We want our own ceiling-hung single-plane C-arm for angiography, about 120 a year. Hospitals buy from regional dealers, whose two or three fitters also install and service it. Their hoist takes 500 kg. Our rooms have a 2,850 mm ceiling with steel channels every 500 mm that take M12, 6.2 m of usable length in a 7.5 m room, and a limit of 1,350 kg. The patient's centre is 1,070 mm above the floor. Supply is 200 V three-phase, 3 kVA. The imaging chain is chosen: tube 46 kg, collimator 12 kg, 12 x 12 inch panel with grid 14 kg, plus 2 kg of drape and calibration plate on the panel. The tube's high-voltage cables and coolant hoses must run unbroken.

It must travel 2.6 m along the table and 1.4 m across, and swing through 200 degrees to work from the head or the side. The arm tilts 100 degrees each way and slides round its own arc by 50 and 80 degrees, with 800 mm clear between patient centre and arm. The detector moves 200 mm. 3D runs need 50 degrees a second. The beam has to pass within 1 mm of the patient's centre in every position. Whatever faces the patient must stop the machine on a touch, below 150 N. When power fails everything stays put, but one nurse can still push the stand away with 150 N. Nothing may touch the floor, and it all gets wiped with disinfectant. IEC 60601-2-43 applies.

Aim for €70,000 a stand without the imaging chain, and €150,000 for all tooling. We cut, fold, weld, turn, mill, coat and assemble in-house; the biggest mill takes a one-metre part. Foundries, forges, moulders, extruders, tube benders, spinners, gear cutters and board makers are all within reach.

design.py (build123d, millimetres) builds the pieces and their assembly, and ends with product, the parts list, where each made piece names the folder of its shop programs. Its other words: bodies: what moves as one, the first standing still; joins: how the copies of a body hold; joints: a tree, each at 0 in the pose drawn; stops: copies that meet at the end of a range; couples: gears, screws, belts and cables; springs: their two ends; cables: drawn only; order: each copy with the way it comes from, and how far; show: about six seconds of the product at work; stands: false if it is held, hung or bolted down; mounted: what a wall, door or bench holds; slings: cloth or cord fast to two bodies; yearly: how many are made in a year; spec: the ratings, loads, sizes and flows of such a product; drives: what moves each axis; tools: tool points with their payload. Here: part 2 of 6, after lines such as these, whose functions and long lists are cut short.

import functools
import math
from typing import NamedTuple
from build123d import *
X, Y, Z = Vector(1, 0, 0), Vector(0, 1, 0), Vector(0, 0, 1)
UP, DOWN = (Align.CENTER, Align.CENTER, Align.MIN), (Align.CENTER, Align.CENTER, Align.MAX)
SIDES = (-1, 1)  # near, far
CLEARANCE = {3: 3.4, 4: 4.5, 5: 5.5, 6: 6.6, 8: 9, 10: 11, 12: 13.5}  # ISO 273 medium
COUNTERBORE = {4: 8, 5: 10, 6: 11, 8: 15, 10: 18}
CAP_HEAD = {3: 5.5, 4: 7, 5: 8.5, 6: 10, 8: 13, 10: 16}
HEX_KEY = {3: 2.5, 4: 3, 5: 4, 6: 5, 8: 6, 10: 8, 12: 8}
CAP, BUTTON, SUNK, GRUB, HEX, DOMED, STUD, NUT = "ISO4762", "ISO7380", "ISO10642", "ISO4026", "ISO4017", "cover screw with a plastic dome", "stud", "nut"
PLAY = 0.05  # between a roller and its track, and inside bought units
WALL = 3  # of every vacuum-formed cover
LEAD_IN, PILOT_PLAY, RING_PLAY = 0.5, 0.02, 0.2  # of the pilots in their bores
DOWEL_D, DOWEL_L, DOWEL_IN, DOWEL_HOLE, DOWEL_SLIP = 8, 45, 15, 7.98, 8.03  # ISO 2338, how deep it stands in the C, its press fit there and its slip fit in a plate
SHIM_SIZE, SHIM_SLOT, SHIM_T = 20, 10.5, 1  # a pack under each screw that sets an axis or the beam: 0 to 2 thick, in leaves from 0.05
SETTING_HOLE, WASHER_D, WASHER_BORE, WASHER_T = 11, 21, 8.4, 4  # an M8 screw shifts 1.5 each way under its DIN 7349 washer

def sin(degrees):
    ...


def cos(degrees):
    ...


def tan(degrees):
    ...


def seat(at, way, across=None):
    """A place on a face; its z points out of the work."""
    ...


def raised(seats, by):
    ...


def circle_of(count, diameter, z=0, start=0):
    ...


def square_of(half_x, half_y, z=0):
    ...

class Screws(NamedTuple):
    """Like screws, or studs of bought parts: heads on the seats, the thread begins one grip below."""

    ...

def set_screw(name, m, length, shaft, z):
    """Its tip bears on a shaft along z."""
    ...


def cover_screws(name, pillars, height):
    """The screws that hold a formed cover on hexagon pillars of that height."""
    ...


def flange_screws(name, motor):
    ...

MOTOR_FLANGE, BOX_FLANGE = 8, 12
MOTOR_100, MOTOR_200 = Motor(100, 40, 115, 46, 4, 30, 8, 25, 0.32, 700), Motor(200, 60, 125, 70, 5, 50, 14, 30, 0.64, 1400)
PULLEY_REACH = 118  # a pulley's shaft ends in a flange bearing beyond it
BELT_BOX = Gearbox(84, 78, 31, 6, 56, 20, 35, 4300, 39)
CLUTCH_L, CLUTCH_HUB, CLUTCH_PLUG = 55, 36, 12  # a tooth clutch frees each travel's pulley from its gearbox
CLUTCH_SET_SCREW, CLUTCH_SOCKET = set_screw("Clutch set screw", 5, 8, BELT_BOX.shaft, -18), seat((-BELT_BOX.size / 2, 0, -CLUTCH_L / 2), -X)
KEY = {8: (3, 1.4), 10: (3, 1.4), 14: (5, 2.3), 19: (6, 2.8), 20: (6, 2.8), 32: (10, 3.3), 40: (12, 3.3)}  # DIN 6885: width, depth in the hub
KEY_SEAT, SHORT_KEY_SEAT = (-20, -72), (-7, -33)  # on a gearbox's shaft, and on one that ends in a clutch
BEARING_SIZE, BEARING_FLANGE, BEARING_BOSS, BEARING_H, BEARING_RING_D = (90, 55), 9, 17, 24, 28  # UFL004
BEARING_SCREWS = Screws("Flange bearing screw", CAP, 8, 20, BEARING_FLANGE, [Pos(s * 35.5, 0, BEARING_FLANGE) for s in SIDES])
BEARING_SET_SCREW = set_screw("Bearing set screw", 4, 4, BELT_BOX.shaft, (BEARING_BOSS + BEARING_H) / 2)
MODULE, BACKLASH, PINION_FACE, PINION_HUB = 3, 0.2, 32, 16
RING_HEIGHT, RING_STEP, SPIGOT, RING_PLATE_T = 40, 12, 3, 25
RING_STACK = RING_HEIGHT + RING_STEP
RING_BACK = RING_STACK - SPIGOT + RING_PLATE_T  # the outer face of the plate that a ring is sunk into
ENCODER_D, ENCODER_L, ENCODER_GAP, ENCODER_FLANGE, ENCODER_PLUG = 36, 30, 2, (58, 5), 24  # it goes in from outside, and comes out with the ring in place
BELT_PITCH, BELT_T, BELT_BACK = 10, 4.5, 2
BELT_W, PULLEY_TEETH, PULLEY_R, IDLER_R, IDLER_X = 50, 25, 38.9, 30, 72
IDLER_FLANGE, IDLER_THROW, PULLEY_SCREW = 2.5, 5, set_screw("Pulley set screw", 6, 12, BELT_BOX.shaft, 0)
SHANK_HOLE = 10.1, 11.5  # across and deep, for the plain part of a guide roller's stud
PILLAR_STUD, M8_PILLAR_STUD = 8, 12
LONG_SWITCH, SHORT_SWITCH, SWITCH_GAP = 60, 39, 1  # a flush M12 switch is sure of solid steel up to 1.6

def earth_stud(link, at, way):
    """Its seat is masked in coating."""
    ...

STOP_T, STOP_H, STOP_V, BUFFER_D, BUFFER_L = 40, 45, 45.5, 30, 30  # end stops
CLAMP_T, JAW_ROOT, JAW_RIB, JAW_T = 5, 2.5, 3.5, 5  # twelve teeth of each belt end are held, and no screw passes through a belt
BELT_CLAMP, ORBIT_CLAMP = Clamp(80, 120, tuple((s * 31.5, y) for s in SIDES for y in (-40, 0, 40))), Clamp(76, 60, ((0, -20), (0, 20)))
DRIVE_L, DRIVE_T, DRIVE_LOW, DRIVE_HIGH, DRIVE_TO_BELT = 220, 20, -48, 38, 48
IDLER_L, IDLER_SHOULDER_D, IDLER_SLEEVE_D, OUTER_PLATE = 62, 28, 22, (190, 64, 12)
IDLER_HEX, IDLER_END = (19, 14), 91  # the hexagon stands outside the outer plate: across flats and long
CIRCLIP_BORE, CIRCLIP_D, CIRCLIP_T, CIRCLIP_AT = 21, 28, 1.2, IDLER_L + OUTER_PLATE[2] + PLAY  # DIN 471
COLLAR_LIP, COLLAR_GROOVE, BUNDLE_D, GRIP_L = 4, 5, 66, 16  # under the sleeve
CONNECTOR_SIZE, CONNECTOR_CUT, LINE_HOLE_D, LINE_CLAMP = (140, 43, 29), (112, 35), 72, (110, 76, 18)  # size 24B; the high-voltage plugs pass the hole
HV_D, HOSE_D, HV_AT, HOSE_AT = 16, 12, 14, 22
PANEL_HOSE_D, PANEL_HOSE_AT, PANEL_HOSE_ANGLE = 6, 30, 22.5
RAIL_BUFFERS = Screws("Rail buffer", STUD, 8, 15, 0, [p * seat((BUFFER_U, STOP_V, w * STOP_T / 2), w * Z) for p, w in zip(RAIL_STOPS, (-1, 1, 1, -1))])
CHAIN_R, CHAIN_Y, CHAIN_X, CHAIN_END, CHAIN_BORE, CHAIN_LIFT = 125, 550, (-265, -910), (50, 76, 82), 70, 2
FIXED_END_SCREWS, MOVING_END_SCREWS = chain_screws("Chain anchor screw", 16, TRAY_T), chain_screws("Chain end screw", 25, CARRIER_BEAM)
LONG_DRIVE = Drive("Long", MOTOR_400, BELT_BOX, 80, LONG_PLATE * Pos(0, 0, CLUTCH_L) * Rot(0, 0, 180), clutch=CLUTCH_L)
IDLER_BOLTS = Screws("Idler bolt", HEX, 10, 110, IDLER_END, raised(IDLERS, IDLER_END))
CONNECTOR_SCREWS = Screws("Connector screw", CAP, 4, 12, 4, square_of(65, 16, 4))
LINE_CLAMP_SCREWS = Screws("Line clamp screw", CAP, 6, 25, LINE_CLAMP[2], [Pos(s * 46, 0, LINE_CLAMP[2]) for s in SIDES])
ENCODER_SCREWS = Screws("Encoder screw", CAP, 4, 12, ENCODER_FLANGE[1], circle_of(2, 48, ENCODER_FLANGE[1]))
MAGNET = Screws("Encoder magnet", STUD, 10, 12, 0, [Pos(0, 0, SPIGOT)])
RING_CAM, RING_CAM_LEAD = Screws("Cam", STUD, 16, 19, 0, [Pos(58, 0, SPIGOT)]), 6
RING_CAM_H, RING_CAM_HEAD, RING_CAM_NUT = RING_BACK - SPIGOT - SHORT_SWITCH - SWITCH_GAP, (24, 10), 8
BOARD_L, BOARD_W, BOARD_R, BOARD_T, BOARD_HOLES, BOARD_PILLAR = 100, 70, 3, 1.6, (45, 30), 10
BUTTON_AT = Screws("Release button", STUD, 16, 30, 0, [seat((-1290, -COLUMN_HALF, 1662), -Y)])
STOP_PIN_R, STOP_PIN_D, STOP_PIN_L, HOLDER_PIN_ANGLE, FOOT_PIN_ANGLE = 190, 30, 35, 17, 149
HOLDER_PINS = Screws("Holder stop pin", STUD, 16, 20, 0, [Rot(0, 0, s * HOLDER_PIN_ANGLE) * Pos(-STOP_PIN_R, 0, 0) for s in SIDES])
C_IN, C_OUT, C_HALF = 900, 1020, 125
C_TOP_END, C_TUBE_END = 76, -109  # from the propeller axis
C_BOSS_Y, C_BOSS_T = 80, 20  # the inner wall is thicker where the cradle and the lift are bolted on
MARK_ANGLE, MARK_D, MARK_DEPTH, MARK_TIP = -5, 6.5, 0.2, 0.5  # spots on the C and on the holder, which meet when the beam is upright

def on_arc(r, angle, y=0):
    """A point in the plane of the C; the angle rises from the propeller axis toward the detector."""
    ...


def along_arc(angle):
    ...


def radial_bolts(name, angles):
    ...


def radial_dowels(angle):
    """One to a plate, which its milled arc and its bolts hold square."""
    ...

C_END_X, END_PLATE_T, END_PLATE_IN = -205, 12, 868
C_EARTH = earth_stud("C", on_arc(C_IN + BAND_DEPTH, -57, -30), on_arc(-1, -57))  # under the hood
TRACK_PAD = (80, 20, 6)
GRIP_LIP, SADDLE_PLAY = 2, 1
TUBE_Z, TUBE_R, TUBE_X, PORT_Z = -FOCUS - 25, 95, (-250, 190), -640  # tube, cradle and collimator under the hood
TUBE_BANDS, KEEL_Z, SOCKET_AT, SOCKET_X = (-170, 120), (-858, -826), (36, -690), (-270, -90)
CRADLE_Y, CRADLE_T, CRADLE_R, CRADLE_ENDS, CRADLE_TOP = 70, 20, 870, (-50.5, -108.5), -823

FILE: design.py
OTHER_SIDE = Pos(0, -2 * CRADLE_Y - CRADLE_T, 0)
CRADLE_BOLTS = radial_bolts("Cradle bolt", (-55, -63, -104.5, -107))
CRADLE_DOWELS = radial_dowels(-59)

# On the alignment jig the focus is brought onto the isocentre's line: across by the shims, along and up in the cradle's wide holes
TUBE_SCREWS = Screws("Tube screw", CAP, 8, 40, WASHER_T + CRADLE_T + SHIM_T,
                     [seat((x + k * 11, s * (CRADLE_Y + CRADLE_T + WASHER_T), -843), s * Y, -Z) for s in SIDES for x in TUBE_BANDS for k in SIDES])
NIPPLE_AT, EARTH_Z = (30, -775), -748
COLLIMATOR_HALF, COLLIMATOR_TOP, APERTURE_HALF, PORT_D = 72, -445, 50, 46
PORT_SCREWS = Screws("Collimator screw", CAP, 6, 20, 10, circle_of(4, 184, PORT_Z + 10, 20))

HOOD_LOW, HOOD_DRAFT, HOOD_EDGE, HOOD_RIM, HOOD_NOSE_X, HOOD_HOLE = -958, 1.5, 20, C_IN - 2, -582, 354  # the flanks have draft
HOOD_PILLAR, HOOD_SCREW_AT, HOOD_TAIL_HALF, HOOD_CROWN = 30, (-544, -698), 125, 16
SKIRT_PILLAR, SKIRT_SCREW_AT, DOME_D = 33, (-352, -812), 22
HOOD_BOSS = [(202, -660), (188, -590, 6)]  # carries the cap's cone on down
HOOD_NOSE_HALF = CRADLE_Y + CRADLE_T + HOOD_PILLAR + 0.1 + WALL + (HOOD_SCREW_AT[1] - HOOD_LOW) * tan(HOOD_DRAFT)
HOOD_PLAN = [(-318, HOOD_NOSE_HALF, 50), (-232, 198, 170), (20, 256, 380), (262, HOOD_TAIL_HALF, 60)]  # x, half width, radius
HOOD_TOP = [(-650, -705), (-556, -654, 90), (-385, -654, 200), (-262, -596, 150), (120, -594, 330), (338, -716, 150), (366, HOOD_LOW - 50)]
HOOD_CUT = [(-225, -824, 60), (-60, -843, 500), (160, -862, 300)]  # the seam to the belly pans
BELLY_Y, BELLY_X, BELLY_TOP, BELLY_SLOPE, BELLY_R = 112, (-320, 275), -815, 0.25, C_IN - 3
HOOD_PILLARS = Screws("Hood pillar", STUD, 5, PILLAR_STUD, 0, [seat((HOOD_SCREW_AT[0], s * (CRADLE_Y + CRADLE_T), HOOD_SCREW_AT[1]), s * Y) for s in SIDES])
HOOD_SCREWS = cover_screws("Hood screw", HOOD_PILLARS, HOOD_PILLAR + 0.2)
SKIRT_PILLARS = Screws("Skirt pillar", STUD, 5, PILLAR_STUD, 0, [seat((SKIRT_SCREW_AT[0], -CRADLE_Y - CRADLE_T, SKIRT_SCREW_AT[1]), -Y)])  # the far side has the hose here
SKIRT_SCREWS = Screws("Skirt screw", DOMED, 5, 12, WALL + 0.35, raised(SKIRT_PILLARS.seats, SKIRT_PILLAR + WALL + 0.35))
TAIL_SCREW_AT = on_arc(884, C_TUBE_END) - along_arc(C_TUBE_END) * (END_PLATE_T / 2)
TAIL_Y = HOOD_TAIL_HALF - (TAIL_SCREW_AT.Z - HOOD_LOW) * tan(HOOD_DRAFT)
END_PLATE_HALF = 118.5
TAIL_SCREWS = Screws("Tail screw", DOMED, 5, 12, TAIL_Y + 0.3 - END_PLATE_HALF, [seat(TAIL_SCREW_AT + Y * (s * (TAIL_Y + 0.3)), s * Y) for s in SIDES])
BRACKET_T, BRACKET_R, BRACKET_FEET, BRACKET_FOOT_R = 20, 54, (-56.5, -68), 13  # the hose hangs on the cradle, and the hood lifts off past it
BRACKET_Y, PORT_AT, PORT_GAP = CRADLE_Y + CRADLE_T + BRACKET_T, (-398, -736), 4

# Inside its sleeve the hose's last 0.8 m lie in a rigid elbow that points along the C; what hangs free is too short to reach the floor
ELBOW_D, ELBOW_WALL, ELBOW_R, ELBOW_RUN, ELBOW_ANGLE, ELBOW_PLAY = 80, 4, 160, 520, 126, 0.4
ELBOW = seat((PORT_AT[0], BRACKET_Y, PORT_AT[1]), Y, (cos(ELBOW_ANGLE), 0, sin(ELBOW_ANGLE)))
ELBOW_MOUTH = ELBOW * seat((ELBOW_R + ELBOW_RUN, 0, ELBOW_R), X)
BRACKET_SCREWS = Screws("Hose bracket screw", CAP, 8, 35, BRACKET_T, [seat(on_arc((CRADLE_R + C_IN) / 2, a, BRACKET_Y), Y) for a in BRACKET_FEET])

# Collimator cap and bezel are the collision guards. Each floats on a frame that four springs press onto four greased 45-degree cones. A push from any side, or on an edge,
# lifts the frame off a cone, and the switch beside it opens within 0.3; the guard then gives way, 10 along the beam and 5 across it, and finds its seats again
GUARD_TRAVEL, GUARD_SWAY, GUARD_PLATE_T, MOUNT_H = 10, 5, 6, 15
FRAME_GAP, POST_FOOT_D, POST_D, POST_BORE = 8, 22, 7, CLEARANCE[4]  # a post's z points the way that its guard gives
FRAME_HOLE, FRAME_CONE_D, SPRING_RECESS = POST_D + 2 * GUARD_SWAY, 21, (23, 1)
POST_KNEE = FRAME_GAP - (POST_FOOT_D - FRAME_CONE_D) / 2
SPRING_D, SPRING_WIRE, SPRING_COILS, SPRING_FITTED, SPRING_FREE = 22, 1.4, 4, 22, 33  # 49 N for the four, on a guard that weighs 17
SPRING_Z, CUP_D, CUP_T, CUP_SPIGOT = FRAME_GAP + GUARD_PLATE_T - SPRING_RECESS[1], 24, 4.5, (18.5, 2)
POST_H, CUP_TOP = SPRING_Z + SPRING_FITTED - CUP_SPIGOT[1], SPRING_Z + SPRING_FITTED + CUP_T
GUARD_SWITCH_D, GUARD_SWITCH_IN = 14, 22  # each stands this far inside its post


def guard_switches(name, seats):
    return Screws(name, STUD, 8, GUARD_PLATE_T, 0, seats)


def post_screws(name, posts):
    """Through cup and post; they are tightened with the frame on its cones."""
    return Screws(name, CAP, 4, 45, CUP_TOP, raised(posts, CUP_TOP))


CAP_Z, CAP_R, CAP_KNEE, CAP_WINDOW, CAP_SCREW_Z = (HOOD_BOSS[1][1] + GUARD_TRAVEL, -425), (185, 128), (172, -515), 170, -535
CAP_SLOPE = math.degrees(math.atan2(CAP_R[0] - CAP_KNEE[0], CAP_KNEE[1] - CAP_Z[0]))
QUARTERS = [Rot(0, 0, 90 * k) for k in range(4)]
CAP_SCREWS = Screws("Cap screw", BUTTON, 5, 10, WALL + 0.2, [turn * seat((CAP_R[0] - (CAP_SCREW_Z - CAP_Z[0]) * tan(CAP_SLOPE), 0, CAP_SCREW_Z), (cos(CAP_SLOPE), 0, sin(CAP_SLOPE))) for turn in QUARTERS])
GUARD_PILLAR, GUARD_RING_HALF, CAP_POST_R, CAP_FRAME_R, CAP_FRAME_IN, LUG_IN, LUG_SCREW_R = 115, 112, 135, 162, 104, 146, 154
GUARD_RING_Z = PORT_Z + PORT_SCREWS.grip + GUARD_PILLAR
GUARD_PILLARS = Screws("Guard pillar", STUD, 5, PILLAR_STUD, 0, circle_of(4, 184, PORT_Z + PORT_SCREWS.grip, 70))
GUARD_RING_SCREWS = Screws("Guard ring screw", CAP, 5, 12, GUARD_PLATE_T, raised(GUARD_PILLARS.seats, GUARD_PILLAR + GUARD_PLATE_T))
CAP_POSTS = [turn * Rot(0, 0, 45) * seat((CAP_POST_R, 0, GUARD_RING_Z), -Z, X) for turn in QUARTERS]
CAP_SWITCHES, CAP_POST_SCREWS = guard_switches("Cap switch", [post * Pos(-GUARD_SWITCH_IN, 0, 0) for post in CAP_POSTS]), post_screws("Cap post screw", CAP_POSTS)
CAP_FRAME_Z = GUARD_RING_Z - FRAME_GAP - GUARD_PLATE_T
LUG_SCREWS = Screws("Cap lug screw", CAP, 4, 16, GUARD_PLATE_T, circle_of(4, 2 * LUG_SCREW_R, CAP_FRAME_Z + GUARD_PLATE_T))
WINDOW_T = 2

# ---------------------------------------------------------------- Detector end

LIFT_X, LIFT_T, LIFT_HALF, LIFT_Z = -228, 12, 111, (578, 864)  # lift frame and slide
GUSSET_BOLTS = radial_bolts("Gusset bolt", (71, 53, 49))
GUSSET_DOWELS, GUSSET_FIXTURE = radial_dowels(51), [seat(on_arc((CRADLE_R + C_IN) / 2, a, CRADLE_Y + CRADLE_T), Y) for a in (60, 67)]

# On the alignment jig the panel is set square to the beam by the shims, and centred in the lift plate's wide holes
LIFT_SCREWS = Screws("Lift plate screw", CAP, 8, 30, WASHER_T + LIFT_T + SHIM_T, [seat((LIFT_X + LIFT_T + WASHER_T, s * C_BOSS_Y, z), X, -s * Y) for s in SIDES for z in (594, 850)])
GUIDE_Y, GUIDE_H, GUIDE_RAIL, GUIDE_BLOCK = 48, 28, 15, (34, 61, 23.7)  # size 15 profile rail
BLOCK_Z, GUIDE_Z, GUIDE_PITCH = (598, 690), (464, 874), 60
SLIDE_X = LIFT_X + LIFT_T + GUIDE_H
SLIDE_T, SLIDE_HALF, SLIDE_TOP = 12, 72, 880
BLOCKS = [seat((LIFT_X + LIFT_T, s * GUIDE_Y, z), X, Y) for s in SIDES for z in BLOCK_Z]
BLOCK_SCREWS = Screws("Guide block screw", CAP, 4, 16, LIFT_T, [p * Rot(180, 0, 0) for p in square_of(13, 13, -LIFT_T)])
GUIDES = [seat((SLIDE_X, s * GUIDE_Y, GUIDE_Z[0]), -X, Z) for s in SIDES]
GUIDE_SCREWS = Screws("Guide rail screw", CAP, 4, 20, 10, [Pos(25 + k * GUIDE_PITCH, 0, 10) for k in range(7)])
SCREW_X, SCREW_D, SCREW_LEAD, SCREW_Z, LOCK_NUT_H = -150, 16, 5, (396, 800), 7
NUT_D, NUT_L, NUT_FLANGE, NUT_BLOCK_Z, NUT_BLOCK_HALF, SLOT_HALF = 28, 42, 10, (600, 630), 25, 31
BRAKE_BLOCK, BRAKE_D, BRAKE_H, BRAKE_CAP = (76, 20), 47, 24, (30, 22)  # the screw has a brake and an encoder of its own, so that nothing hangs on the belt
BRAKE = Pos(SCREW_X, 0, SCREW_Z[1] + BRAKE_BLOCK[1])
BRAKE_SCREWS = Screws("Screw brake screw", CAP, 3, 30, BRAKE_H, circle_of(3, 40, BRAKE_H))
BRAKE_BLOCK_SCREWS = Screws("Brake block screw", CAP, 6, 60, 50, [seat((SLIDE_X + SLIDE_T + 50, s * 30, SCREW_Z[1] + BRAKE_BLOCK[1] / 2), X) for s in SIDES])
NUT_SCREWS = Screws("Ball nut screw", CAP, 5, 20, NUT_FLANGE, [Pos(SCREW_X, 0, 0) * s for s in circle_of(4, 38, NUT_BLOCK_Z[1] + NUT_FLANGE, 45)])
NUT_BLOCK_SCREWS = Screws("Nut block screw", CAP, 8, 25, LIFT_T, [seat((LIFT_X, s * 12, sum(NUT_BLOCK_Z) / 2), -X) for s in SIDES])
LIFT_SWITCHES = Screws("Lift switch", STUD, 12, SHORT_SWITCH, 0, [seat((LIFT_X, 0, z), -X) for z in (592, 638)])  # each sees an end of the slot 8 before the stop, and slows the lift
LIFT_HOLE_AT, LOOP_X, LOOP_LOW, CLIP_Z, LEADS_D = (92, 665), (-165, -95), 512, 626, 18  # four leads or hoses on each side roll in a U between gland and clip
LIFT_GLANDS = Screws("Lift gland", STUD, 25, 10, 0, [seat((LIFT_X, s * LIFT_HOLE_AT[0], LIFT_HOLE_AT[1]), -X) for s in SIDES])
BASE_Z, BASE_T, BASE_FRONT, BASE_BACK, BASE_HALF = 430, 12, 95, -203.5, 111
BASE_TOP = BASE_Z + BASE_T
BRACE_Y, BRACE_T, BRACE_TOP, BRACE_FRONT = 56, 12, 640, -10
BRACE_SCREWS = Screws("Brace screw", SUNK, 5, 25, SLIDE_T, [seat((SLIDE_X, s * (BRACE_Y + BRACE_T / 2), z), -X) for s in SIDES for z in (480, 620)])
LIFT_CLIPS = Screws("Cable clip", STUD, 5, PILLAR_STUD, 0, [seat((LOOP_X[1], s * (BRACE_Y + BRACE_T), CLIP_Z), s * Y, Z) for s in SIDES])
BASE_SCREWS = Screws("Base screw", SUNK, 5, 25, BASE_T, [seat((x, s * y, BASE_Z), -Z) for s in SIDES for x, y in ((SLIDE_X + SLIDE_T / 2, 36), (-140, BRACE_Y + BRACE_T / 2), (-30, BRACE_Y + BRACE_T / 2))])
SUPPORT, SUPPORT_SIZE, SUPPORT_H, SUPPORT_PILOT, SUPPORT_L = Pos(SCREW_X, 0, BASE_TOP), 44, 10, 36, 17  # FK12
SUPPORT_LOW = BASE_TOP - SUPPORT_L
SUPPORT_SCREWS = Screws("Support screw", CAP, 4, 20, SUPPORT_H, circle_of(4, SUPPORT_SIZE, SUPPORT_H, 45))
LIFT_MOTOR = Pos(-62, 0, BASE_Z)
LIFT_MOTOR_SCREWS = flange_screws("Lift motor screw", MOTOR_100)._replace(length=12)
MOTOR_PLATE, BELT_TAKE_UP, MOTOR_OPENING_D = (50, 74, 4), 2, 98  # the motor stands on a plate under the base, whose slots tension the belt
MOTOR_PLATE_SCREWS = Screws("Motor plate screw", CAP, 4, 12, MOTOR_PLATE[2], [s * Rot(180, 0, 0) for s in square_of(15, 29, -MOTOR_PLATE[2])])
LIFT_PULLEYS, LIFT_BELT_Z, LIFT_BELT_W, LIFT_BELT_T = ((60, 28.3), (20, 9.2)), 411, 9, 1.2  # HTD 3M: teeth, radius
PULLEY_HUB, SCREW_END_D, SCREW_FLAT = 14, 10, 1
SCREW_PULLEY, MOTOR_PULLEY = seat((SCREW_X, 0, LIFT_BELT_Z), -Z, X), Pos(LIFT_MOTOR.position.X, 0, LIFT_BELT_Z)
PULLEY_SET_SCREWS = [set_screw(f"{name} pulley set screw", 4, 5, shaft, 10.5) for name, shaft in (("Screw", SCREW_END_D - 2 * SCREW_FLAT), ("Motor", MOTOR_100.shaft))]

# A roller blind closes the lift's back at every height: its case hangs under the lift plate, its hem is screwed to the slide's base
BLIND_HALF, BLIND_T, BLIND_CASE, BLIND_BAR_T, BLIND_SLIT_Z = 112, 0.4, 20, 2, 560
BLIND_ROLL = seat((LIFT_X + 1, 0, LIFT_Z[0] - BLIND_CASE / 2), Y)
BLIND_CASE_SCREWS = Screws("Blind case screw", BUTTON, 4, 10, 3, [seat((LIFT_X - 3, s * 21, LIFT_Z[0] + 8), -X) for s in SIDES])
BLIND_BAR_SCREWS = Screws("Blind bar screw", BUTTON, 4, 10, BLIND_T + BLIND_BAR_T, [seat((BASE_BACK - BLIND_T - BLIND_BAR_T, s * 75, BASE_Z + BASE_T / 2), -X) for s in SIDES])
PANEL_HOLE_AT, PANEL_HOLE_D, PANEL_PLUG_H = (8, 0), 30, 16
PANEL_NIPPLES, PANEL_NIPPLE_D = [(PANEL_HOLE_AT[0], s * 35) for s in SIDES], 10  # the panel's cold plate takes water from the chiller
SLIDE_BOARD, SLIDE_EARTH = Pos(58, 0, BASE_TOP + BOARD_PILLAR) * Rot(0, 0, -90), earth_stud("Slide", (-22, 44, BASE_TOP), Z)

HOUSING_PILLAR = 30
HOUSING_HALF = CRADLE_Y + CRADLE_T + HOUSING_PILLAR + WALL
HOUSING_X = (-652, C_END_X)
HOUSING_UNDER = [(-700, 626), (-615, 582, 80), (-468, 590, 110), (-392, 554, 130), (-160, 544)]
HOUSING_PILLARS = Screws("Housing pillar", STUD, 5, PILLAR_STUD, 0, [seat((x, s * (CRADLE_Y + CRADLE_T), z), s * Y) for s in SIDES for x, z in ((-290, 628), (-480, 740))])
HOUSING_SCREWS = cover_screws("Housing screw", HOUSING_PILLARS, HOUSING_PILLAR)
COWL_BACK, COWL_DRAFT, COWL_PILLAR, COWL_EDGE = -201, 1.5, 50, 14  # the flanks have draft
COWL_SIDE = [(COWL_BACK - 20, 920), (-128, 915, 20), (-76, 690, 500), (5, 560, 150), (112, 528, 50), (135, BASE_Z - 30)]
COWL_SCREW_X = COWL_BACK + (HOUSING_HALF - WALL - BRACE_Y - BRACE_T - COWL_PILLAR) / tan(COWL_DRAFT)
COWL_PILLARS = Screws("Cowl pillar", STUD, 5, PILLAR_STUD, 0, [seat((COWL_SCREW_X - 4, s * (BRACE_Y + BRACE_T), z), s * Y) for s in SIDES for z in (452, 625)])
COWL_SCREWS = cover_screws("Cowl screw", COWL_PILLARS, COWL_PILLAR + 0.2)

HEAD_HALF, HEAD_CORNER, HEAD_FACE, HEAD_SEAM, HEAD_GAP = 204, 42, 302, 378, 0.5
BEZEL_DRAFT, BEZEL_EDGE, SHELL_DRAFT, SHELL_EDGE, SHELL_STEP = 4, 13, 3, 26, WALL + GUARD_SWAY + 0.5  # the bezel sways and slides over the back shell's rim
SHELL_HALF, SHELL_SEAM_X, SHELL_SEAM, SHELL_SEAM_L = HEAD_HALF - SHELL_STEP, 150, 1.5, 24  # two seams on the near side
ACTIVE_HALF, GRID_HALF, GRID_Z, GRID_T, GRID_LIP = 163, 168, 323, 6, 3
GRID_FRONT, TAB_HALF, TAB_T, TAB_END, TAB_EYE = -185, 35, 2, GUARD_SWAY - HEAD_HALF, (56, 10)  # the tab lies in the bezel's slot, where a finger hooks into its eye
PANEL_HALF, PANEL_Z, PANEL_SCREW_Y = 172, (329, 372), 88  # the panel inside the head
SPACER_D, SPACER_L = 14, BASE_Z - PANEL_Z[1] - GUARD_PLATE_T
PANEL_SCREWS = Screws("Panel screw", CAP, 6, 80, BASE_TOP - PANEL_Z[1], [Pos(x, s * PANEL_SCREW_Y, BASE_TOP) for x in (-95, 70) for s in SIDES])
SHELL_SCREWS = Screws("Back shell screw", BUTTON, 4, 10, WALL, [seat((x, s * 90, BASE_Z - WALL), -Z) for x in (-150, 20) for s in SIDES])

# Two bars under the spacers carry the posts and switches; two rails hang from the frame on sleeves and carry the bezel
GUARD_BAR, BEZEL_POST_X, BEZEL_RAIL_HALF, RAIL_SLEEVE_X, RAIL_SLEEVE = (310, 25), 140, 125, 181, (7, 30)
BEZEL_FRAME_HALF, BEZEL_FRAME_ARM, BEZEL_FRAME_BARS = 186, 40, (96, 116)
BEZEL_POSTS = square_of(BEZEL_POST_X, PANEL_SCREW_Y, PANEL_Z[1] + GUARD_PLATE_T)
BEZEL_SWITCHES = guard_switches("Bezel switch", square_of(BEZEL_POST_X - GUARD_SWITCH_IN, PANEL_SCREW_Y, PANEL_Z[1] + GUARD_PLATE_T))
BEZEL_POST_SCREWS, BEZEL_FRAME_Z = post_screws("Bezel post screw", BEZEL_POSTS), PANEL_Z[1] + GUARD_PLATE_T + FRAME_GAP
BEZEL_RAIL_SCREWS = Screws("Bezel rail screw", CAP, 4, 50, GUARD_PLATE_T + RAIL_SLEEVE[1], square_of(RAIL_SLEEVE_X, PANEL_SCREW_Y, BEZEL_FRAME_Z + GUARD_PLATE_T))
BEZEL_RAIL_Z = BEZEL_FRAME_Z - RAIL_SLEEVE[1] - MOUNT_H
BEZEL_SCREW_Z = BEZEL_RAIL_Z + 7
BEZEL_SCREWS = Screws("Bezel screw", BUTTON, 4, 10, WALL, [seat((s * (HEAD_HALF - (HEAD_SEAM - BEZEL_SCREW_Z) * tan(BEZEL_DRAFT)), k * 110, BEZEL_SCREW_Z), (s * cos(BEZEL_DRAFT), 0, -sin(BEZEL_DRAFT))) for s in SIDES for k in SIDES])
LATCH_T, LATCH_SLIT, LATCH_ROOT, LATCH_Y, LATCH_BARB, GRID_PLAY = 1.5, 3, -129, -168, 0.9, 0.1  # a spring arm on each side of the grid
KEYPAD_L, KEYPAD_W, KEYPAD_GLUE, KEYPAD_HOLE_D, KEYPAD_UP = 110, 18, 0.16, 7, 19
KEYPADS = [Rot(0, 0, a) * seat((SHELL_HALF - KEYPAD_UP * tan(SHELL_DRAFT), 0, HEAD_SEAM + HEAD_GAP + KEYPAD_UP), (cos(SHELL_DRAFT), 0, sin(SHELL_DRAFT)), Y) for a in (-90, 0, 90)]


# ================================================================ Sketches and features


class Via(NamedTuple):
    """A point on an arc between two corners of an outline."""

    x: float
    y: float


def outline(*points):
    """A face through corners (x, y), or (x, y, radius) where they are rounded."""
    edges, flat = [], [Vector(p[0], p[1]) for p in points]
    for k, point in enumerate(points):
        following = (k + 1) % len(points)
        if isinstance(point, Via):
            edges.append(Edge.make_three_point_arc(flat[k - 1], flat[k], flat[following]))
        elif not isinstance(points[following], Via):
            edges.append(Edge.make_line(flat[k], flat[following]))
    face = Face(Wire(edges))
    for point, corner in zip(points, flat):
        if len(point) > 2 and point[2]:
            face = face.fillet_2d(point[2], [face.vertices().sort_by_distance(corner)[0]])
    return face if face.normal_at().Z > 0 else -face


def both_sides(half):
    """An outline's corners on y > 0, followed by their mirror images."""
    return [*half, *[(p[0], -p[1], *p[2:]) for p in reversed(half)]]


def shrunk(face, by):
    return Face(face.outer_wire().offset_2d(-by, kind=Kind.INTERSECTION)) if by else face


def side_view(y):
    """The sketch plane at y whose two axes are x and z."""
    return Plane.XZ.offset(-y)


def slab(face, y0, y1):
    extrude(side_view(y0) * face, amount=y1 - y0, dir=Y)


def block(x, y, z, mode=Mode.ADD):
    with Locations((sum(x) / 2, sum(y) / 2, sum(z) / 2)):
        Box(*(abs(b - a) for a, b in (x, y, z)), mode=mode)


def rod(seats, d, z0, z1, mode=Mode.ADD):
    with Locations(*raised(seats, min(z0, z1))):
        Cylinder(d / 2, abs(z1 - z0), align=UP, mode=mode)


def bore(seats, d, z0, z1):
    rod(seats, d, z0, z1, Mode.SUBTRACT)


def stub(place, d, z0, z1):
    """A pilot or a shaft's end, with its lead-in at z1."""
    start = z1 - math.copysign(LEAD_IN, z1 - z0)
    add(place * Solid.revolve(Plane.XZ * outline((0, z0), (d / 2, z0), (d / 2, start), (d / 2 - LEAD_IN, z1), (0, z1)), 360, Axis.Z))


def pilot_bore(place, d, depth):
    """The bore under a seat that takes a pilot or a shaft, with its lead-in."""
    bore([place], d, 0, -depth)
    with Locations(place):
        Cone(d / 2, d / 2 + LEAD_IN, LEAD_IN, align=DOWN, mode=Mode.SUBTRACT)


def clearance(screws, sunk=0, past=0):
    """The screws' holes in the piece under their heads, counterbored by sunk."""
    bore(screws.seats, CLEARANCE[screws.m], past, -screws.grip - past)
    if sunk:
        bore(screws.seats, COUNTERBORE[screws.m], 0, sunk)
    if screws.kind == SUNK:
        with Locations(*screws.seats):
            Cone(screws.m * 0.5, screws.m * 1.12, screws.m * 0.62, align=DOWN, mode=Mode.SUBTRACT)


def thread_depth(screws):
    return screws.length - screws.grip + 2 * screws.pitch


def tapped(screws, through=0, core=True):
    """The screws' threads: right through a wall that thick, or blind over a deeper core hole."""
    mouths, pitch = raised(screws.seats, -screws.grip), screws.pitch
    bore(mouths, screws.m, 0.5, -(through or thread_depth(screws)))
    if core and not through:
        bore(mouths, round(screws.m - pitch + 0.01, 1), 0, -thread_depth(screws) - 3 * pitch)


def roller_holes(roller, studs, wall=0):
    """Reamed right through a wall for an eccentric collar; else tapped blind, behind a hole for the plain shank."""
    if roller.throw:
        bore([s * Pos(roller.throw, 0, 0) for s in studs.seats], roller.collar[0], 0, -wall)
    else:
        tapped(studs)
        bore(studs.seats, SHANK_HOLE[0], 0, -SHANK_HOLE[1])


def key(shaft, z0, z1):
    """A parallel key on +x of a shaft along z."""
    width, depth = KEY[shaft]
    block((0, shaft / 2 + depth - 0.3), (-width / 2, width / 2), (z0, z1))


def keyed_bore(shaft, z0, z1):
    width, depth = KEY[shaft]
    pilot_bore(Pos(0, 0, z1), shaft, z1 - z0)
    block((0, shaft / 2 + depth), (-width / 2, width / 2), (z0, z1), Mode.SUBTRACT)


def spots(seats):
    """Index marks, just deeper than a drill's point."""
    bore(seats, MARK_D, 1, -MARK_DEPTH)
    with Locations(*raised(seats, -MARK_DEPTH)):
        Cone(MARK_TIP / 2, MARK_D / 2, (MARK_D - MARK_TIP) / 2 / tan(59), align=DOWN, mode=Mode.SUBTRACT)


def dowel_holes(dowels, d):
    bore(dowels, d, DOWEL_IN - C_BOSS_T - 1, DOWEL_L + 1)


def setting_holes(screws):
    bore(screws.seats, SETTING_HOLE, 0, -screws.grip)


def hexagon(across, z0, z1):
    with BuildSketch(Plane.XY.offset(z0)) as section:
        RegularPolygon(across / 2, 6, major_radius=False)
    extrude(section.sketch, amount=z1 - z0)


def local(screws, place):
    return screws.at(place.inverse())


def one_side(screws, side):
    return screws._replace(seats=[s for s in screws.seats if s.position.Y * side > 0])


def gear_outline(teeth):
    """Involute teeth of 20 degrees, the first on +x."""
    pitch_r = MODULE * teeth / 2
    base_r, root_r, tip_r = pitch_r * cos(20), pitch_r - 1.25 * MODULE, pitch_r + MODULE

    def half_angle(r):
        roll = math.acos(min(base_r / r, 1))
        return 90 / teeth - math.degrees(BACKLASH / 4 / pitch_r + math.tan(roll) - roll - tan(20) + math.radians(20))

    def polar(r, a):
        return r * cos(a), r * sin(a)

    low, points = max(base_r, root_r), []
    for centre in (360 * k / teeth for k in range(teeth)):
        for s in SIDES:
            flank = [polar(r, centre + s * half_angle(r)) for r in (root_r, low, pitch_r, tip_r)]
            flank = [*flank[: 1 + (low > root_r)], Via(*flank[2]), flank[3]]
            points += flank[::-s]
    return outline(*points)


@functools.cache
def tub(face, depth, draft, edge, inset):
    """A drafted block with a rounded top on an outline at z = 0, running 10 past it; inset gives its inside."""
    with BuildPart() as part:
        foot = shrunk(face, inset / cos(draft) - 10 * tan(draft))
        extrude(Plane.XY.offset(-10) * foot, amount=depth + 10 - inset, dir=Z, taper=draft)
        fillet(part.faces().sort_by(Axis.Z)[-1].edges(), edge - inset)
    return part.part


def formed(form, x, y, z):
    """The skin over a forming tool, trimmed to a box."""
    add(form(0))
    block(x, y, z, Mode.INTERSECT)
    add(form(WALL), mode=Mode.SUBTRACT)


def bent_strip(path, half, thickness, radius):
    """Sheet along a path in x and z, which is its outside: the metal lies on the left, and all bends turn left."""
    corners = [Vector(x, z) for x, z in path]
    ways = [(b - a).normalized() for a, b in zip(corners, corners[1:])]
    lefts = [Vector(-w.Y, w.X) for w in ways]
    inner = [c + (a + b) * (thickness / (1 + a.dot(b))) for c, a, b in zip(corners, [lefts[0], *lefts], [*lefts, lefts[-1]])]
    bends = [0, *[1] * (len(path) - 2), 0]
    face = outline(*[(c.X, c.Y, b * (radius + thickness)) for c, b in zip(corners, bends)], *[(c.X, c.Y, b * radius) for c, b in zip(inner[::-1], bends)])
    slab(face, -half, half)


def channel(x0, x1, half, thickness, radius, side):
    """A folded U on z = 0: the web and bends from x0 to x1, the flanges to the outline side."""
    outer = radius + thickness
    section = outline((-half, outer + 1), (-half, 0, outer), (half, 0, outer), (half, outer + 1), (half - thickness, outer + 1),
                      (half - thickness, thickness, radius), (thickness - half, thickness, radius), (thickness - half, outer + 1))
    extrude(Plane.YZ.offset(x0) * section, amount=x1 - x0, dir=X)
    for y in (-half, half - thickness):
        slab(outline((x0, outer + 1), (x1, outer + 1), *side), y, y + thickness)


def flat_in(place, x, z):
    """A point of the room's side view in the side view of a placed piece."""
    point = (place.inverse() * Pos(x, 0, z)).position
    return point.X, point.Z


# ================================================================ Bought parts


@functools.cache
def make_screw(kind, m, length):
    heads = {CAP: lambda: [(CAP_HEAD[m] / 2, 0), (CAP_HEAD[m] / 2, 0.9 * m), (0.45 * CAP_HEAD[m], m), (0, m)],
             BUTTON: lambda: [(0.95 * m, 0), (0.95 * m, 0.08 * m), Via(0.72 * m, 0.36 * m), (0.38 * m, 0.55 * m), (0, 0.55 * m)],
             DOMED: lambda: [(DOME_D / 2, 0), (DOME_D / 2, 1.5), Via(0.33 * DOME_D, 4.6), (2.5, 6), (0, 6)],
             SUNK: lambda: [(1.12 * m, 0), (0, 0)], GRUB: lambda: [(0, 0)]}
    head = heads[kind]()
    with BuildPart() as part:
        shank = [(0, -length), (m / 2 - 0.1 * m, -length), (m / 2, 0.1 * m - length), (m / 2, -0.62 * m * (kind == SUNK))]
        revolve(Plane.XZ * outline(*shank, *head), Axis.Z)
        with BuildSketch(Plane.XY.offset(head[-1][1])):
            RegularPolygon({CAP: 0.5 * HEX_KEY[m], GRUB: 0.25 * m}.get(kind, 0.38 * HEX_KEY[m]), 6, major_radius=False)
        extrude(amount=-0.4 * m, mode=Mode.SUBTRACT)
    return part.part


def make_hexagon_bolt(screws):
    with BuildPart() as part:
        hexagon(1.6 * screws.m, 0, 0.64 * screws.m)
        stub(Pos(), screws.m, 0, -screws.length)
    return part.part


def make_sleeve(d, bore_d, length):
    """A spacer or a washer."""
    with BuildPart() as part:
        Cylinder(d / 2, length, align=UP)
        Hole(bore_d / 2)
    return part.part


def make_circlip():
    """Its lugs and its taper are left off"""
    with BuildPart() as part:
        add(make_sleeve(CIRCLIP_D, CIRCLIP_BORE, CIRCLIP_T))
        block((0, CIRCLIP_D), (-1, 1), (0, CIRCLIP_T), Mode.SUBTRACT)
    return part.part


def make_ring_cam():
    """A hexagon screw, set for height and locked by its nut; one piece"""
    across, head = RING_CAM_HEAD
    with BuildPart() as part:
        hexagon(across, 0, RING_CAM_NUT)
        rod([Pos()], RING_CAM.m, -RING_CAM.length, RING_CAM_H)
        hexagon(across, RING_CAM_H - head, RING_CAM_H)
    return part.part


def make_pillar(m, height):
    """Hexagon spacer, male and female."""
    with BuildPart() as part:
        with BuildSketch():
            RegularPolygon({3: 5.5, 5: 8, 8: 13}[m] / 2, 6, major_radius=False)
        extrude(amount=height)
        rod([Pos()], m, 0, -{3: 6, 5: PILLAR_STUD, 8: M8_PILLAR_STUD}[m])
        bore([Pos()], m, height, height - 2 * m)
    return part.part


def make_dowel():
    with BuildPart() as part:
        Cylinder(DOWEL_D / 2, DOWEL_L, align=UP)
        chamfer(part.edges().filter_by(GeomType.CIRCLE), 0.8)
    return part.part

def make_roller(roller):
    """Stud-type track roller, with its collar at half throw; ring, needles and stud are one piece"""
    collar_d, collar_l = roller.collar
    with BuildPart() as part:
        rod([Pos()], roller.d, roller.shoulder, roller.shoulder + roller.width)
        chamfer(part.edges().filter_by(GeomType.CIRCLE), 0.6)
        rod([Pos()], roller.washer, 0, roller.shoulder)
        rod([Pos()], roller.m, 0, -roller.stud)
        if roller.throw:
            stub(Pos(roller.throw, 0, 0), collar_d - PILOT_PLAY, 0, -collar_l)
        with BuildSketch(part.faces().sort_by(Axis.Z)[-1]):
            RegularPolygon(4 if roller.throw else 2.5, 6, major_radius=False)
        extrude(amount=-6, mode=Mode.SUBTRACT)
    return part.part


def make_nut(m, across, height, flange=0):
    with BuildPart() as part:
        with BuildSketch():
            RegularPolygon(across / 2, 6, major_radius=False)
        extrude(amount=height)
        if flange:
            rod([Pos()], flange, 0, 2.4)
        Hole(m / 2)
    return part.part


def flanges(r, width, middle):
    for s in SIDES:
        rod([middle], 2 * (r + IDLER_FLANGE), s * (width / 2 + PLAY), s * (width / 2 + 1.2))


def make_idler():
    """Flanged roller on an eccentric sleeve, which passes the outer plate; a spanner turns it there, and its bolt clamps it. One piece"""
    middle, (across, length) = Pos(IDLER_THROW, 0, DRIVE_TO_BELT - DRIVE_T), IDLER_HEX
    with BuildPart() as part:
        rod([Pos()], IDLER_SHOULDER_D, 0, IDLER_L)
        stub(Pos(), IDLER_SLEEVE_D - PLAY, IDLER_L, IDLER_END - length)
        add(Pos(0, 0, CIRCLIP_AT) * make_sleeve(CIRCLIP_D, CIRCLIP_BORE, CIRCLIP_T + 0.1), mode=Mode.SUBTRACT)
        hexagon(across, IDLER_END - length, IDLER_END)
        rod([middle], 2 * IDLER_R, -BELT_W / 2 - 1, BELT_W / 2 + 1)
        flanges(IDLER_R, BELT_W, middle)
        Hole(CLEARANCE[IDLER_BOLTS.m] / 2)
    return part.part


def bearing_ring(grown, mode):
    rod([Pos()], BEARING_RING_D + 2 * grown, 2 - 40 * grown, BEARING_H, mode)
    rod([Pos()], BEARING_RING_D + 8 + 2 * grown, 7 - grown, 12 + grown, mode)


def make_flange_bearing():
    """Two-bolt housing with its self-aligning outer ring; the balls are not drawn"""
    length, width = BEARING_SIZE
    with BuildPart() as part:
        with BuildSketch():
            SlotOverall(length, 20)
            Circle(width / 2)
        extrude(amount=BEARING_FLANGE)
        rod([Pos()], width - 5, 0, BEARING_BOSS)
        bearing_ring(PLAY, Mode.SUBTRACT)
        clearance(BEARING_SCREWS)
    return part.part


def make_flange_bearing_ring():
    with BuildPart() as part:
        bearing_ring(0, Mode.ADD)
        Hole(BELT_BOX.shaft / 2)
        bore(BEARING_SET_SCREW.seats, BEARING_SET_SCREW.m, 1, -BEARING_SET_SCREW.length - 2)
    return part.part


def make_earth_stud():
    """With its toothed washer, nut and ring terminal."""
    with BuildPart() as part:
        with BuildSketch():
            RegularPolygon(5, 6, major_radius=False)
        extrude(amount=6)
        rod([Pos()], C_EARTH.m, -C_EARTH.length, 14)
    return part.part


def make_gland():
    """With its split insert taken out, the leads' plugs pass it."""
    with BuildPart() as part:
        with BuildSketch():
            RegularPolygon(15, 6, major_radius=False)
        extrude(amount=5)
        rod([Pos()], 29, 5, 26)
        fillet(part.edges().sort_by(Axis.Z)[-1], 4)
        rod([Pos()], LIFT_GLANDS.m, 0, -LIFT_GLANDS.length)
        Hole(LEADS_D / 2)
    return part.part


def make_cable_clip():
    """A rubber-lined clip on a post."""
    eye = [seat((0, 0, LIFT_HOLE_AT[0] - BRACE_Y - BRACE_T), X)]
    with BuildPart() as part:
        with BuildSketch():
            RegularPolygon(4, 6, major_radius=False)
        extrude(amount=eye[0].position.Z)
        rod(eye, LEADS_D + 6, -5, 5)
        bore(eye, LEADS_D, -5, 5)
        rod([Pos()], LIFT_CLIPS.m, 0, -LIFT_CLIPS.length)
    return part.part


def make_buffer():
    with BuildPart() as part:
        Cylinder(BUFFER_D / 2, BUFFER_L, align=UP)
        fillet(part.edges().sort_by(Axis.Z)[-1], 4)
        rod([Pos()], RAIL_BUFFERS.m, 0, -RAIL_BUFFERS.length)
    return part.part


def make_stop_pin():
    with BuildPart() as part:
        Cylinder(STOP_PIN_D / 2, STOP_PIN_L, align=UP)
        chamfer(part.edges().sort_by(Axis.Z)[-1], 1)
        rod([Pos()], HOLDER_PINS.m, 0, -HOLDER_PINS.length)
        with BuildSketch(Plane.XY.offset(STOP_PIN_L)):
            RegularPolygon(5, 6, major_radius=False)
        extrude(amount=-8, mode=Mode.SUBTRACT)
    return part.part


def make_track_pad():
    with BuildPart() as part:
        with BuildSketch():
            RectangleRounded(*TRACK_PAD[:2], 3)
        extrude(amount=TRACK_PAD[2])
    return part.part


def make_guard_switch():
    """The seated frame holds its contacts closed; its tip is drawn pressed in, as part of the body"""
    with BuildPart() as part:
        hexagon(GUARD_SWITCH_D, 0, 2)
        rod([Pos()], GUARD_SWITCH_D, 2, FRAME_GAP - 1)
        rod([Pos()], 4, FRAME_GAP - 1, FRAME_GAP)
        rod([Pos()], CAP_SWITCHES.m, 0, -CAP_SWITCHES.length)
    return part.part


def make_switch(stud):
    """Inductive switch with its lock nut and M8 plug."""
    with BuildPart() as part:
        with BuildSketch():
            RegularPolygon(8.5, 6, major_radius=False)
        extrude(amount=4)
        rod([Pos()], stud.m, 0, -stud.length)
        rod([Pos()], 10, 4, 22)
    return part.part


def make_release_button():
    with BuildPart() as part:
        with BuildSketch():
            RegularPolygon(13.5, 6, major_radius=False)
        extrude(amount=6)
        rod([Pos()], 20, 6, 18)
        fillet(part.edges().sort_by(Axis.Z)[-1], 5)
        rod([Pos()], BUTTON_AT.m, 0, -BUTTON_AT.length)
    return part.part


def make_encoder():
    """Its face looks at the magnet; flange and M12 plug stay outside the plate."""
    with BuildPart() as part:
        rod([Pos()], ENCODER_FLANGE[0], 0, ENCODER_FLANGE[1])
        stub(Pos(), ENCODER_D - PILOT_PLAY, 0, -ENCODER_L)
        rod([Pos()], 14, 0, ENCODER_PLUG)
        clearance(ENCODER_SCREWS)
    return part.part


def make_encoder_magnet():
    with BuildPart() as part:
        with BuildSketch():
            RegularPolygon(8.5, 6, major_radius=False)
        extrude(amount=RING_BACK - SPIGOT - ENCODER_L - ENCODER_GAP)
        rod([Pos()], MAGNET.m, 0, -MAGNET.length)
    return part.part


def rotor(motor, grown, mode):
    rod([Pos()], motor.shaft + 2 * grown, -motor.reach, motor.length - 25 + grown, mode)
    rod([Pos()], motor.frame / 2 + 2 * grown, 14 - grown, motor.length * 0.5 + grown, mode)
    rod([Pos()], motor.frame * 0.6 + 2 * grown, motor.length * 0.66 - grown, motor.length * 0.66 + 4 + grown, mode)  # brake disc


def plug_at(motor):
    return Vector(0, motor.frame / 2 + 9, motor.length - 12)


@functools.cache
def make_motor(motor):
    """Stator, spring-applied brake, encoder cap and the socket of the hybrid cable."""
    with BuildPart() as part:
        with BuildSketch():
            RectangleRounded(motor.frame, motor.frame, 3)
        extrude(amount=MOTOR_FLANGE)
        with BuildSketch(Plane.XY.offset(MOTOR_FLANGE)):
            Rectangle(motor.frame, motor.frame)
            with GridLocations(motor.frame, motor.frame, 2, 2):
                Circle(motor.frame * 0.25, mode=Mode.SUBTRACT)
        extrude(amount=motor.length * 0.6 - MOTOR_FLANGE)
        rod([Pos()], motor.frame * 0.88, motor.length * 0.6, motor.length - 22)
        rod([Pos()], motor.frame * 0.76, motor.length - 22, motor.length)
        stub(Pos(), motor.pilot - PILOT_PLAY, 0, -3)
        block((-7, 7), (0, motor.frame / 2 + 9), (motor.length - 45, motor.length - 30))
        rod([Pos(0, plug_at(motor).Y, 0)], 16, motor.length - 45, plug_at(motor).Z)
        clearance(flange_screws("", motor))
        rotor(motor, PLAY, Mode.SUBTRACT)
    return part.part


@functools.cache
def make_motor_shaft(motor):
    with BuildPart() as part:
        rotor(motor, 0, Mode.ADD)
        chamfer(part.edges().sort_by(Axis.Z)[0], LEAD_IN)
        key(motor.shaft, 2 - motor.reach, -7)
    return part.part


def box_output(box, grown, mode):
    rod([Pos()], box.shaft + 2 * grown, -box.reach, 20, mode)
    rod([Pos()], box.size * 0.55 + 2 * grown, 14 - grown, box.depth - 14 + grown, mode)


def box_input(drive, grown, mode):
    inner = drive.box.size * 0.275 + 0.2 - drive.box.size / 2 - drive.bell
    rod([drive.motor_seat], drive.motor.shaft + 10 + 2 * grown, inner - 30 * grown, -4 + 80 * grown, mode)
    rod([drive.motor_seat], drive.motor.shaft + 18 + 2 * grown, -22 - grown, -12 + grown, mode)


def make_gearbox(drive):
    box, frame = drive.box, drive.motor.frame
    with BuildPart() as part:
        with BuildSketch():
            Rectangle(box.size, box.size)
            with GridLocations(box.size, box.size, 2, 2):
                Circle(box.size * 0.27, mode=Mode.SUBTRACT)
        extrude(amount=box.depth)
        with BuildSketch(Plane.XY.offset((box.depth - BOX_FLANGE) * drive.back_mounted)):
            RectangleRounded(box.size, box.size, 6)
        extrude(amount=BOX_FLANGE)
        block((box.size / 2, box.size / 2 + drive.bell), (box.offset - frame / 2, box.offset + frame / 2), (box.inlet - frame / 2, box.inlet + frame / 2))
        stub(Pos(), box.pilot - PILOT_PLAY, 0, -4)
        pilot_bore(drive.motor_seat, drive.motor.pilot, 3.5)
        bore(drive.set_screw.seats, 5.5, 0, 60)  # access for the key
        if drive.back_mounted:
            tapped(drive.box_screws, core=False)
        else:
            clearance(drive.box_screws)
        tapped(drive.motor_screws, core=False)
        box_output(box, PLAY, Mode.SUBTRACT)
        box_input(drive, PLAY, Mode.SUBTRACT)
    return part.part


def make_gearbox_input(drive):
    with BuildPart() as part:
        box_input(drive, 0, Mode.ADD)
        with BuildSketch(Plane(drive.motor_seat)):
            Circle(drive.motor.shaft / 2)
            Rectangle(drive.motor.shaft / 2 + KEY[drive.motor.shaft][1], KEY[drive.motor.shaft][0], align=(Align.MIN, Align.CENTER))
        extrude(amount=-drive.motor.reach - 1, mode=Mode.SUBTRACT)
        bore(drive.set_screw.seats, drive.set_screw.m, 3, -drive.set_screw.length - 2)
    return part.part


def make_gearbox_output(box):
    with BuildPart() as part:
        box_output(box, 0, Mode.ADD)
        chamfer(part.edges().sort_by(Axis.Z)[0], LEAD_IN)
        first, last = SHORT_KEY_SEAT if box.reach < CLUTCH_L else KEY_SEAT
        key(box.shaft, first, max(2 - box.reach, last))
    return part.part


def clutch_rotor(grown, mode):
    rod([Pos()], CLUTCH_HUB + 2 * grown, 20 * grown - 5, 10 - CLUTCH_L - grown, mode)
    rod([Pos()], 66 + 2 * grown, grown - 30, -42 - grown, mode)  # the toothed rings
    rod([Pos()], BELT_BOX.shaft + 2 * grown, 10 - CLUTCH_L, -CLUTCH_L - PULLEY_REACH, mode)


def make_clutch():
    """Case, coil and bearings; it has the gearbox's flange on both faces."""
    with BuildPart() as part:
        with BuildSketch():
            RectangleRounded(BELT_BOX.size, BELT_BOX.size, 6)
        extrude(amount=-CLUTCH_L)
        pilot_bore(Pos(), BELT_BOX.pilot, 4.5)
        stub(Pos(), BELT_BOX.pilot - PILOT_PLAY, -CLUTCH_L, -CLUTCH_L - 4)
        rod([CLUTCH_SOCKET], 12, 0, CLUTCH_PLUG)
        bore(CLUTCH_SET_SCREW.seats, 5.5, -1, BELT_BOX.size)  # access for the key
        clearance(LONG_DRIVE.box_screws)
        clutch_rotor(PLAY, Mode.SUBTRACT)
    return part.part


def make_clutch_shaft():
    """Hub and pulley shaft, whose teeth springs hold in mesh, are drawn as one"""
    with BuildPart() as part:
        clutch_rotor(0, Mode.ADD)
        chamfer(part.edges().sort_by(Axis.Z)[0], LEAD_IN)
        key(BELT_BOX.shaft, *(z - CLUTCH_L for z in KEY_SEAT))
        keyed_bore(BELT_BOX.shaft, -BELT_BOX.reach - 1, -5)
        bore(CLUTCH_SET_SCREW.seats, CLUTCH_SET_SCREW.m, 1, -CLUTCH_SET_SCREW.length - 2)
    return part.part


def pulley_teeth(teeth, radius, width, groove):
    with BuildSketch() as section:
        Circle(radius)
        with PolarLocations(radius, teeth):
            Rectangle(2 * groove[1], groove[0], mode=Mode.SUBTRACT)
    extrude(section.sketch, amount=width / 2, both=True)


def make_pulley(teeth, radius, width):
    """T10 pulley about its middle plane."""
    with BuildPart() as part:
        pulley_teeth(teeth, radius, width, (5.5, 2.5))
        keyed_bore(BELT_BOX.shaft, -width / 2, width / 2)
        bore(PULLEY_SCREW.seats, PULLEY_SCREW.m, radius, -PULLEY_SCREW.length - 2)
    return part.part


def make_lift_pulley(k, shaft):
    """The motor's pulley has flanges and a keyway."""
    width = LIFT_BELT_W + 4
    with BuildPart() as part:
        pulley_teeth(*LIFT_PULLEYS[k], width, (1.6, 1.1))
        rod([Pos()], shaft + 10, width / 2, PULLEY_HUB)
        if k:
            flanges(LIFT_PULLEYS[k][1], LIFT_BELT_W + 1.5, Pos())
            keyed_bore(shaft, -width / 2, PULLEY_HUB)
        else:
            Hole(shaft / 2)
        bore(PULLEY_SET_SCREWS[k].seats, PULLEY_SET_SCREWS[k].m, 1, -PULLEY_SET_SCREWS[k].length - 2)
    return part.part


def jaw_ribs(clamp, places, mode):
    """What stands between the teeth of a belt that lies on a jaw."""
    with Locations(*raised(places, JAW_ROOT)), GridLocations(0, BELT_PITCH, 1, clamp.along // BELT_PITCH):
        Box(clamp.across, JAW_RIB, JAW_T - JAW_ROOT, align=UP, mode=mode)


def make_belt(clamp_span):
    """An open belt along x with its back on z = 0. It has teeth only in its jaws, and runs on straight over the drive"""
    with BuildPart() as part:
        Box(clamp_span + BELT_CLAMP.along, BELT_W, BELT_T, align=UP)
        jaw_ribs(BELT_CLAMP, [seat((s * clamp_span / 2, 0, BELT_T + JAW_ROOT), -Z, Y) for s in SIDES], Mode.SUBTRACT)
    return part.part


def make_belt_loop(pulley_r, idler, width):
    """The bight of an open belt: off the run, taut round an idler, under the pulley and back; its teeth are not drawn"""
    centre = Vector(*idler)
    reach = pulley_r + IDLER_R + BELT_BACK + PLAY
    leave = math.degrees(math.atan2(centre.Y, centre.X) - math.acos(reach / centre.length))

    def flank(r_pulley, r_idler):
        angles = (120, (300 + leave) / 2, 180 + leave)
        a, b, c = [centre + Vector(cos(t), sin(t)) * r_idler for t in angles]
        half = [(a.X, a.Y), Via(b.X, b.Y), (c.X, c.Y), (r_pulley * cos(leave), r_pulley * sin(leave))]
        return [*half, Via(0, -r_pulley), *[Via(-p.x, p.y) if isinstance(p, Via) else (-p[0], p[1]) for p in half[::-1]]]

    with BuildPart() as part:
        face = outline(*flank(pulley_r + PLAY, IDLER_R + BELT_BACK), *flank(pulley_r + PLAY + BELT_BACK, IDLER_R)[::-1])
        extrude(face, amount=width / 2, both=True)
    return part.part


def ring_race(ring, grown):
    r, middle = ring.split / 2 - PLAY + grown, (RING_STEP + RING_HEIGHT) / 2
    return [(r, middle - 8), (r + 8, middle), (r, middle + 8)]


def make_ring_outer(ring, bolts):
    """The toothed outer ring of a sealed slewing bearing; its rollers are not drawn"""
    with BuildPart() as part:
        extrude(gear_outline(ring.teeth), amount=RING_HEIGHT)
        revolve(Plane.XZ * outline((0, 0), (ring.split / 2 + LEAD_IN, 0), (ring.split / 2, LEAD_IN), *ring_race(ring, PLAY), (ring.split / 2, RING_HEIGHT), (0, RING_HEIGHT)), Axis.Z, mode=Mode.SUBTRACT)
        clearance(bolts, sunk=RING_HEIGHT)
    return part.part


def make_ring_inner(ring, bolts):
    outer = ring.split / 2 - PLAY
    with BuildPart() as part:
        revolve(Plane.XZ * outline((ring.bore / 2, RING_STEP), (outer, RING_STEP), *ring_race(ring, 0),
                                   (outer, RING_STACK - LEAD_IN), (outer - LEAD_IN, RING_STACK), (ring.bore / 2, RING_STACK)), Axis.Z)
        tapped(bolts, core=False)
    return part.part


def make_connector():
    """Bulkhead housing with its modules; the cabinet's cable plugs in from above."""
    length, width, height = CONNECTOR_SIZE
    with BuildPart() as part:
        with BuildSketch():
            RectangleRounded(length, width, 4)
        extrude(amount=CONNECTOR_SCREWS.grip)
        with BuildSketch():
            RectangleRounded(length - 20, width, 4)
        extrude(amount=height)
        clearance(CONNECTOR_SCREWS)
    return part.part


def make_line_clamp():
    """Two rubber-lined halves, drawn as one"""
    with BuildPart() as part:
        Box(*LINE_CLAMP, align=UP)
        bore(circle_of(2, 2 * HV_AT), HV_D, 0, LINE_CLAMP[2])
        bore(circle_of(2, 2 * HOSE_AT, start=90), HOSE_D, 0, LINE_CLAMP[2])
        bore([Rot(0, 0, s * PANEL_HOSE_ANGLE) * Pos(PANEL_HOSE_AT, 0, 0) for s in SIDES], PANEL_HOSE_D, 0, LINE_CLAMP[2])
        clearance(LINE_CLAMP_SCREWS)
    return part.part


def make_chain_end():
    """The energy chain's end link; it opens to take the leads, and its comb holds them."""
    with BuildPart() as part:
        Box(*CHAIN_END, align=UP)
        bore([seat((0, 0, CHAIN_END[2] / 2), X)], CHAIN_BORE, -CHAIN_END[0], CHAIN_END[0])
        tapped(FIXED_END_SCREWS, core=False)
    return part.part


def make_cable_grip(seat_d, lip_d=0):
    """A split rubber gland under z = 0; its own screws swell it against its seat and the wrapped bundle. Screws and wrap are not drawn"""
    with BuildPart() as part:
        stub(Pos(), seat_d, 0, -GRIP_L)
        if lip_d:
            rod([Pos()], lip_d, 0, GRIP_LIP)
        Hole(BUNDLE_D / 2)
    return part.part
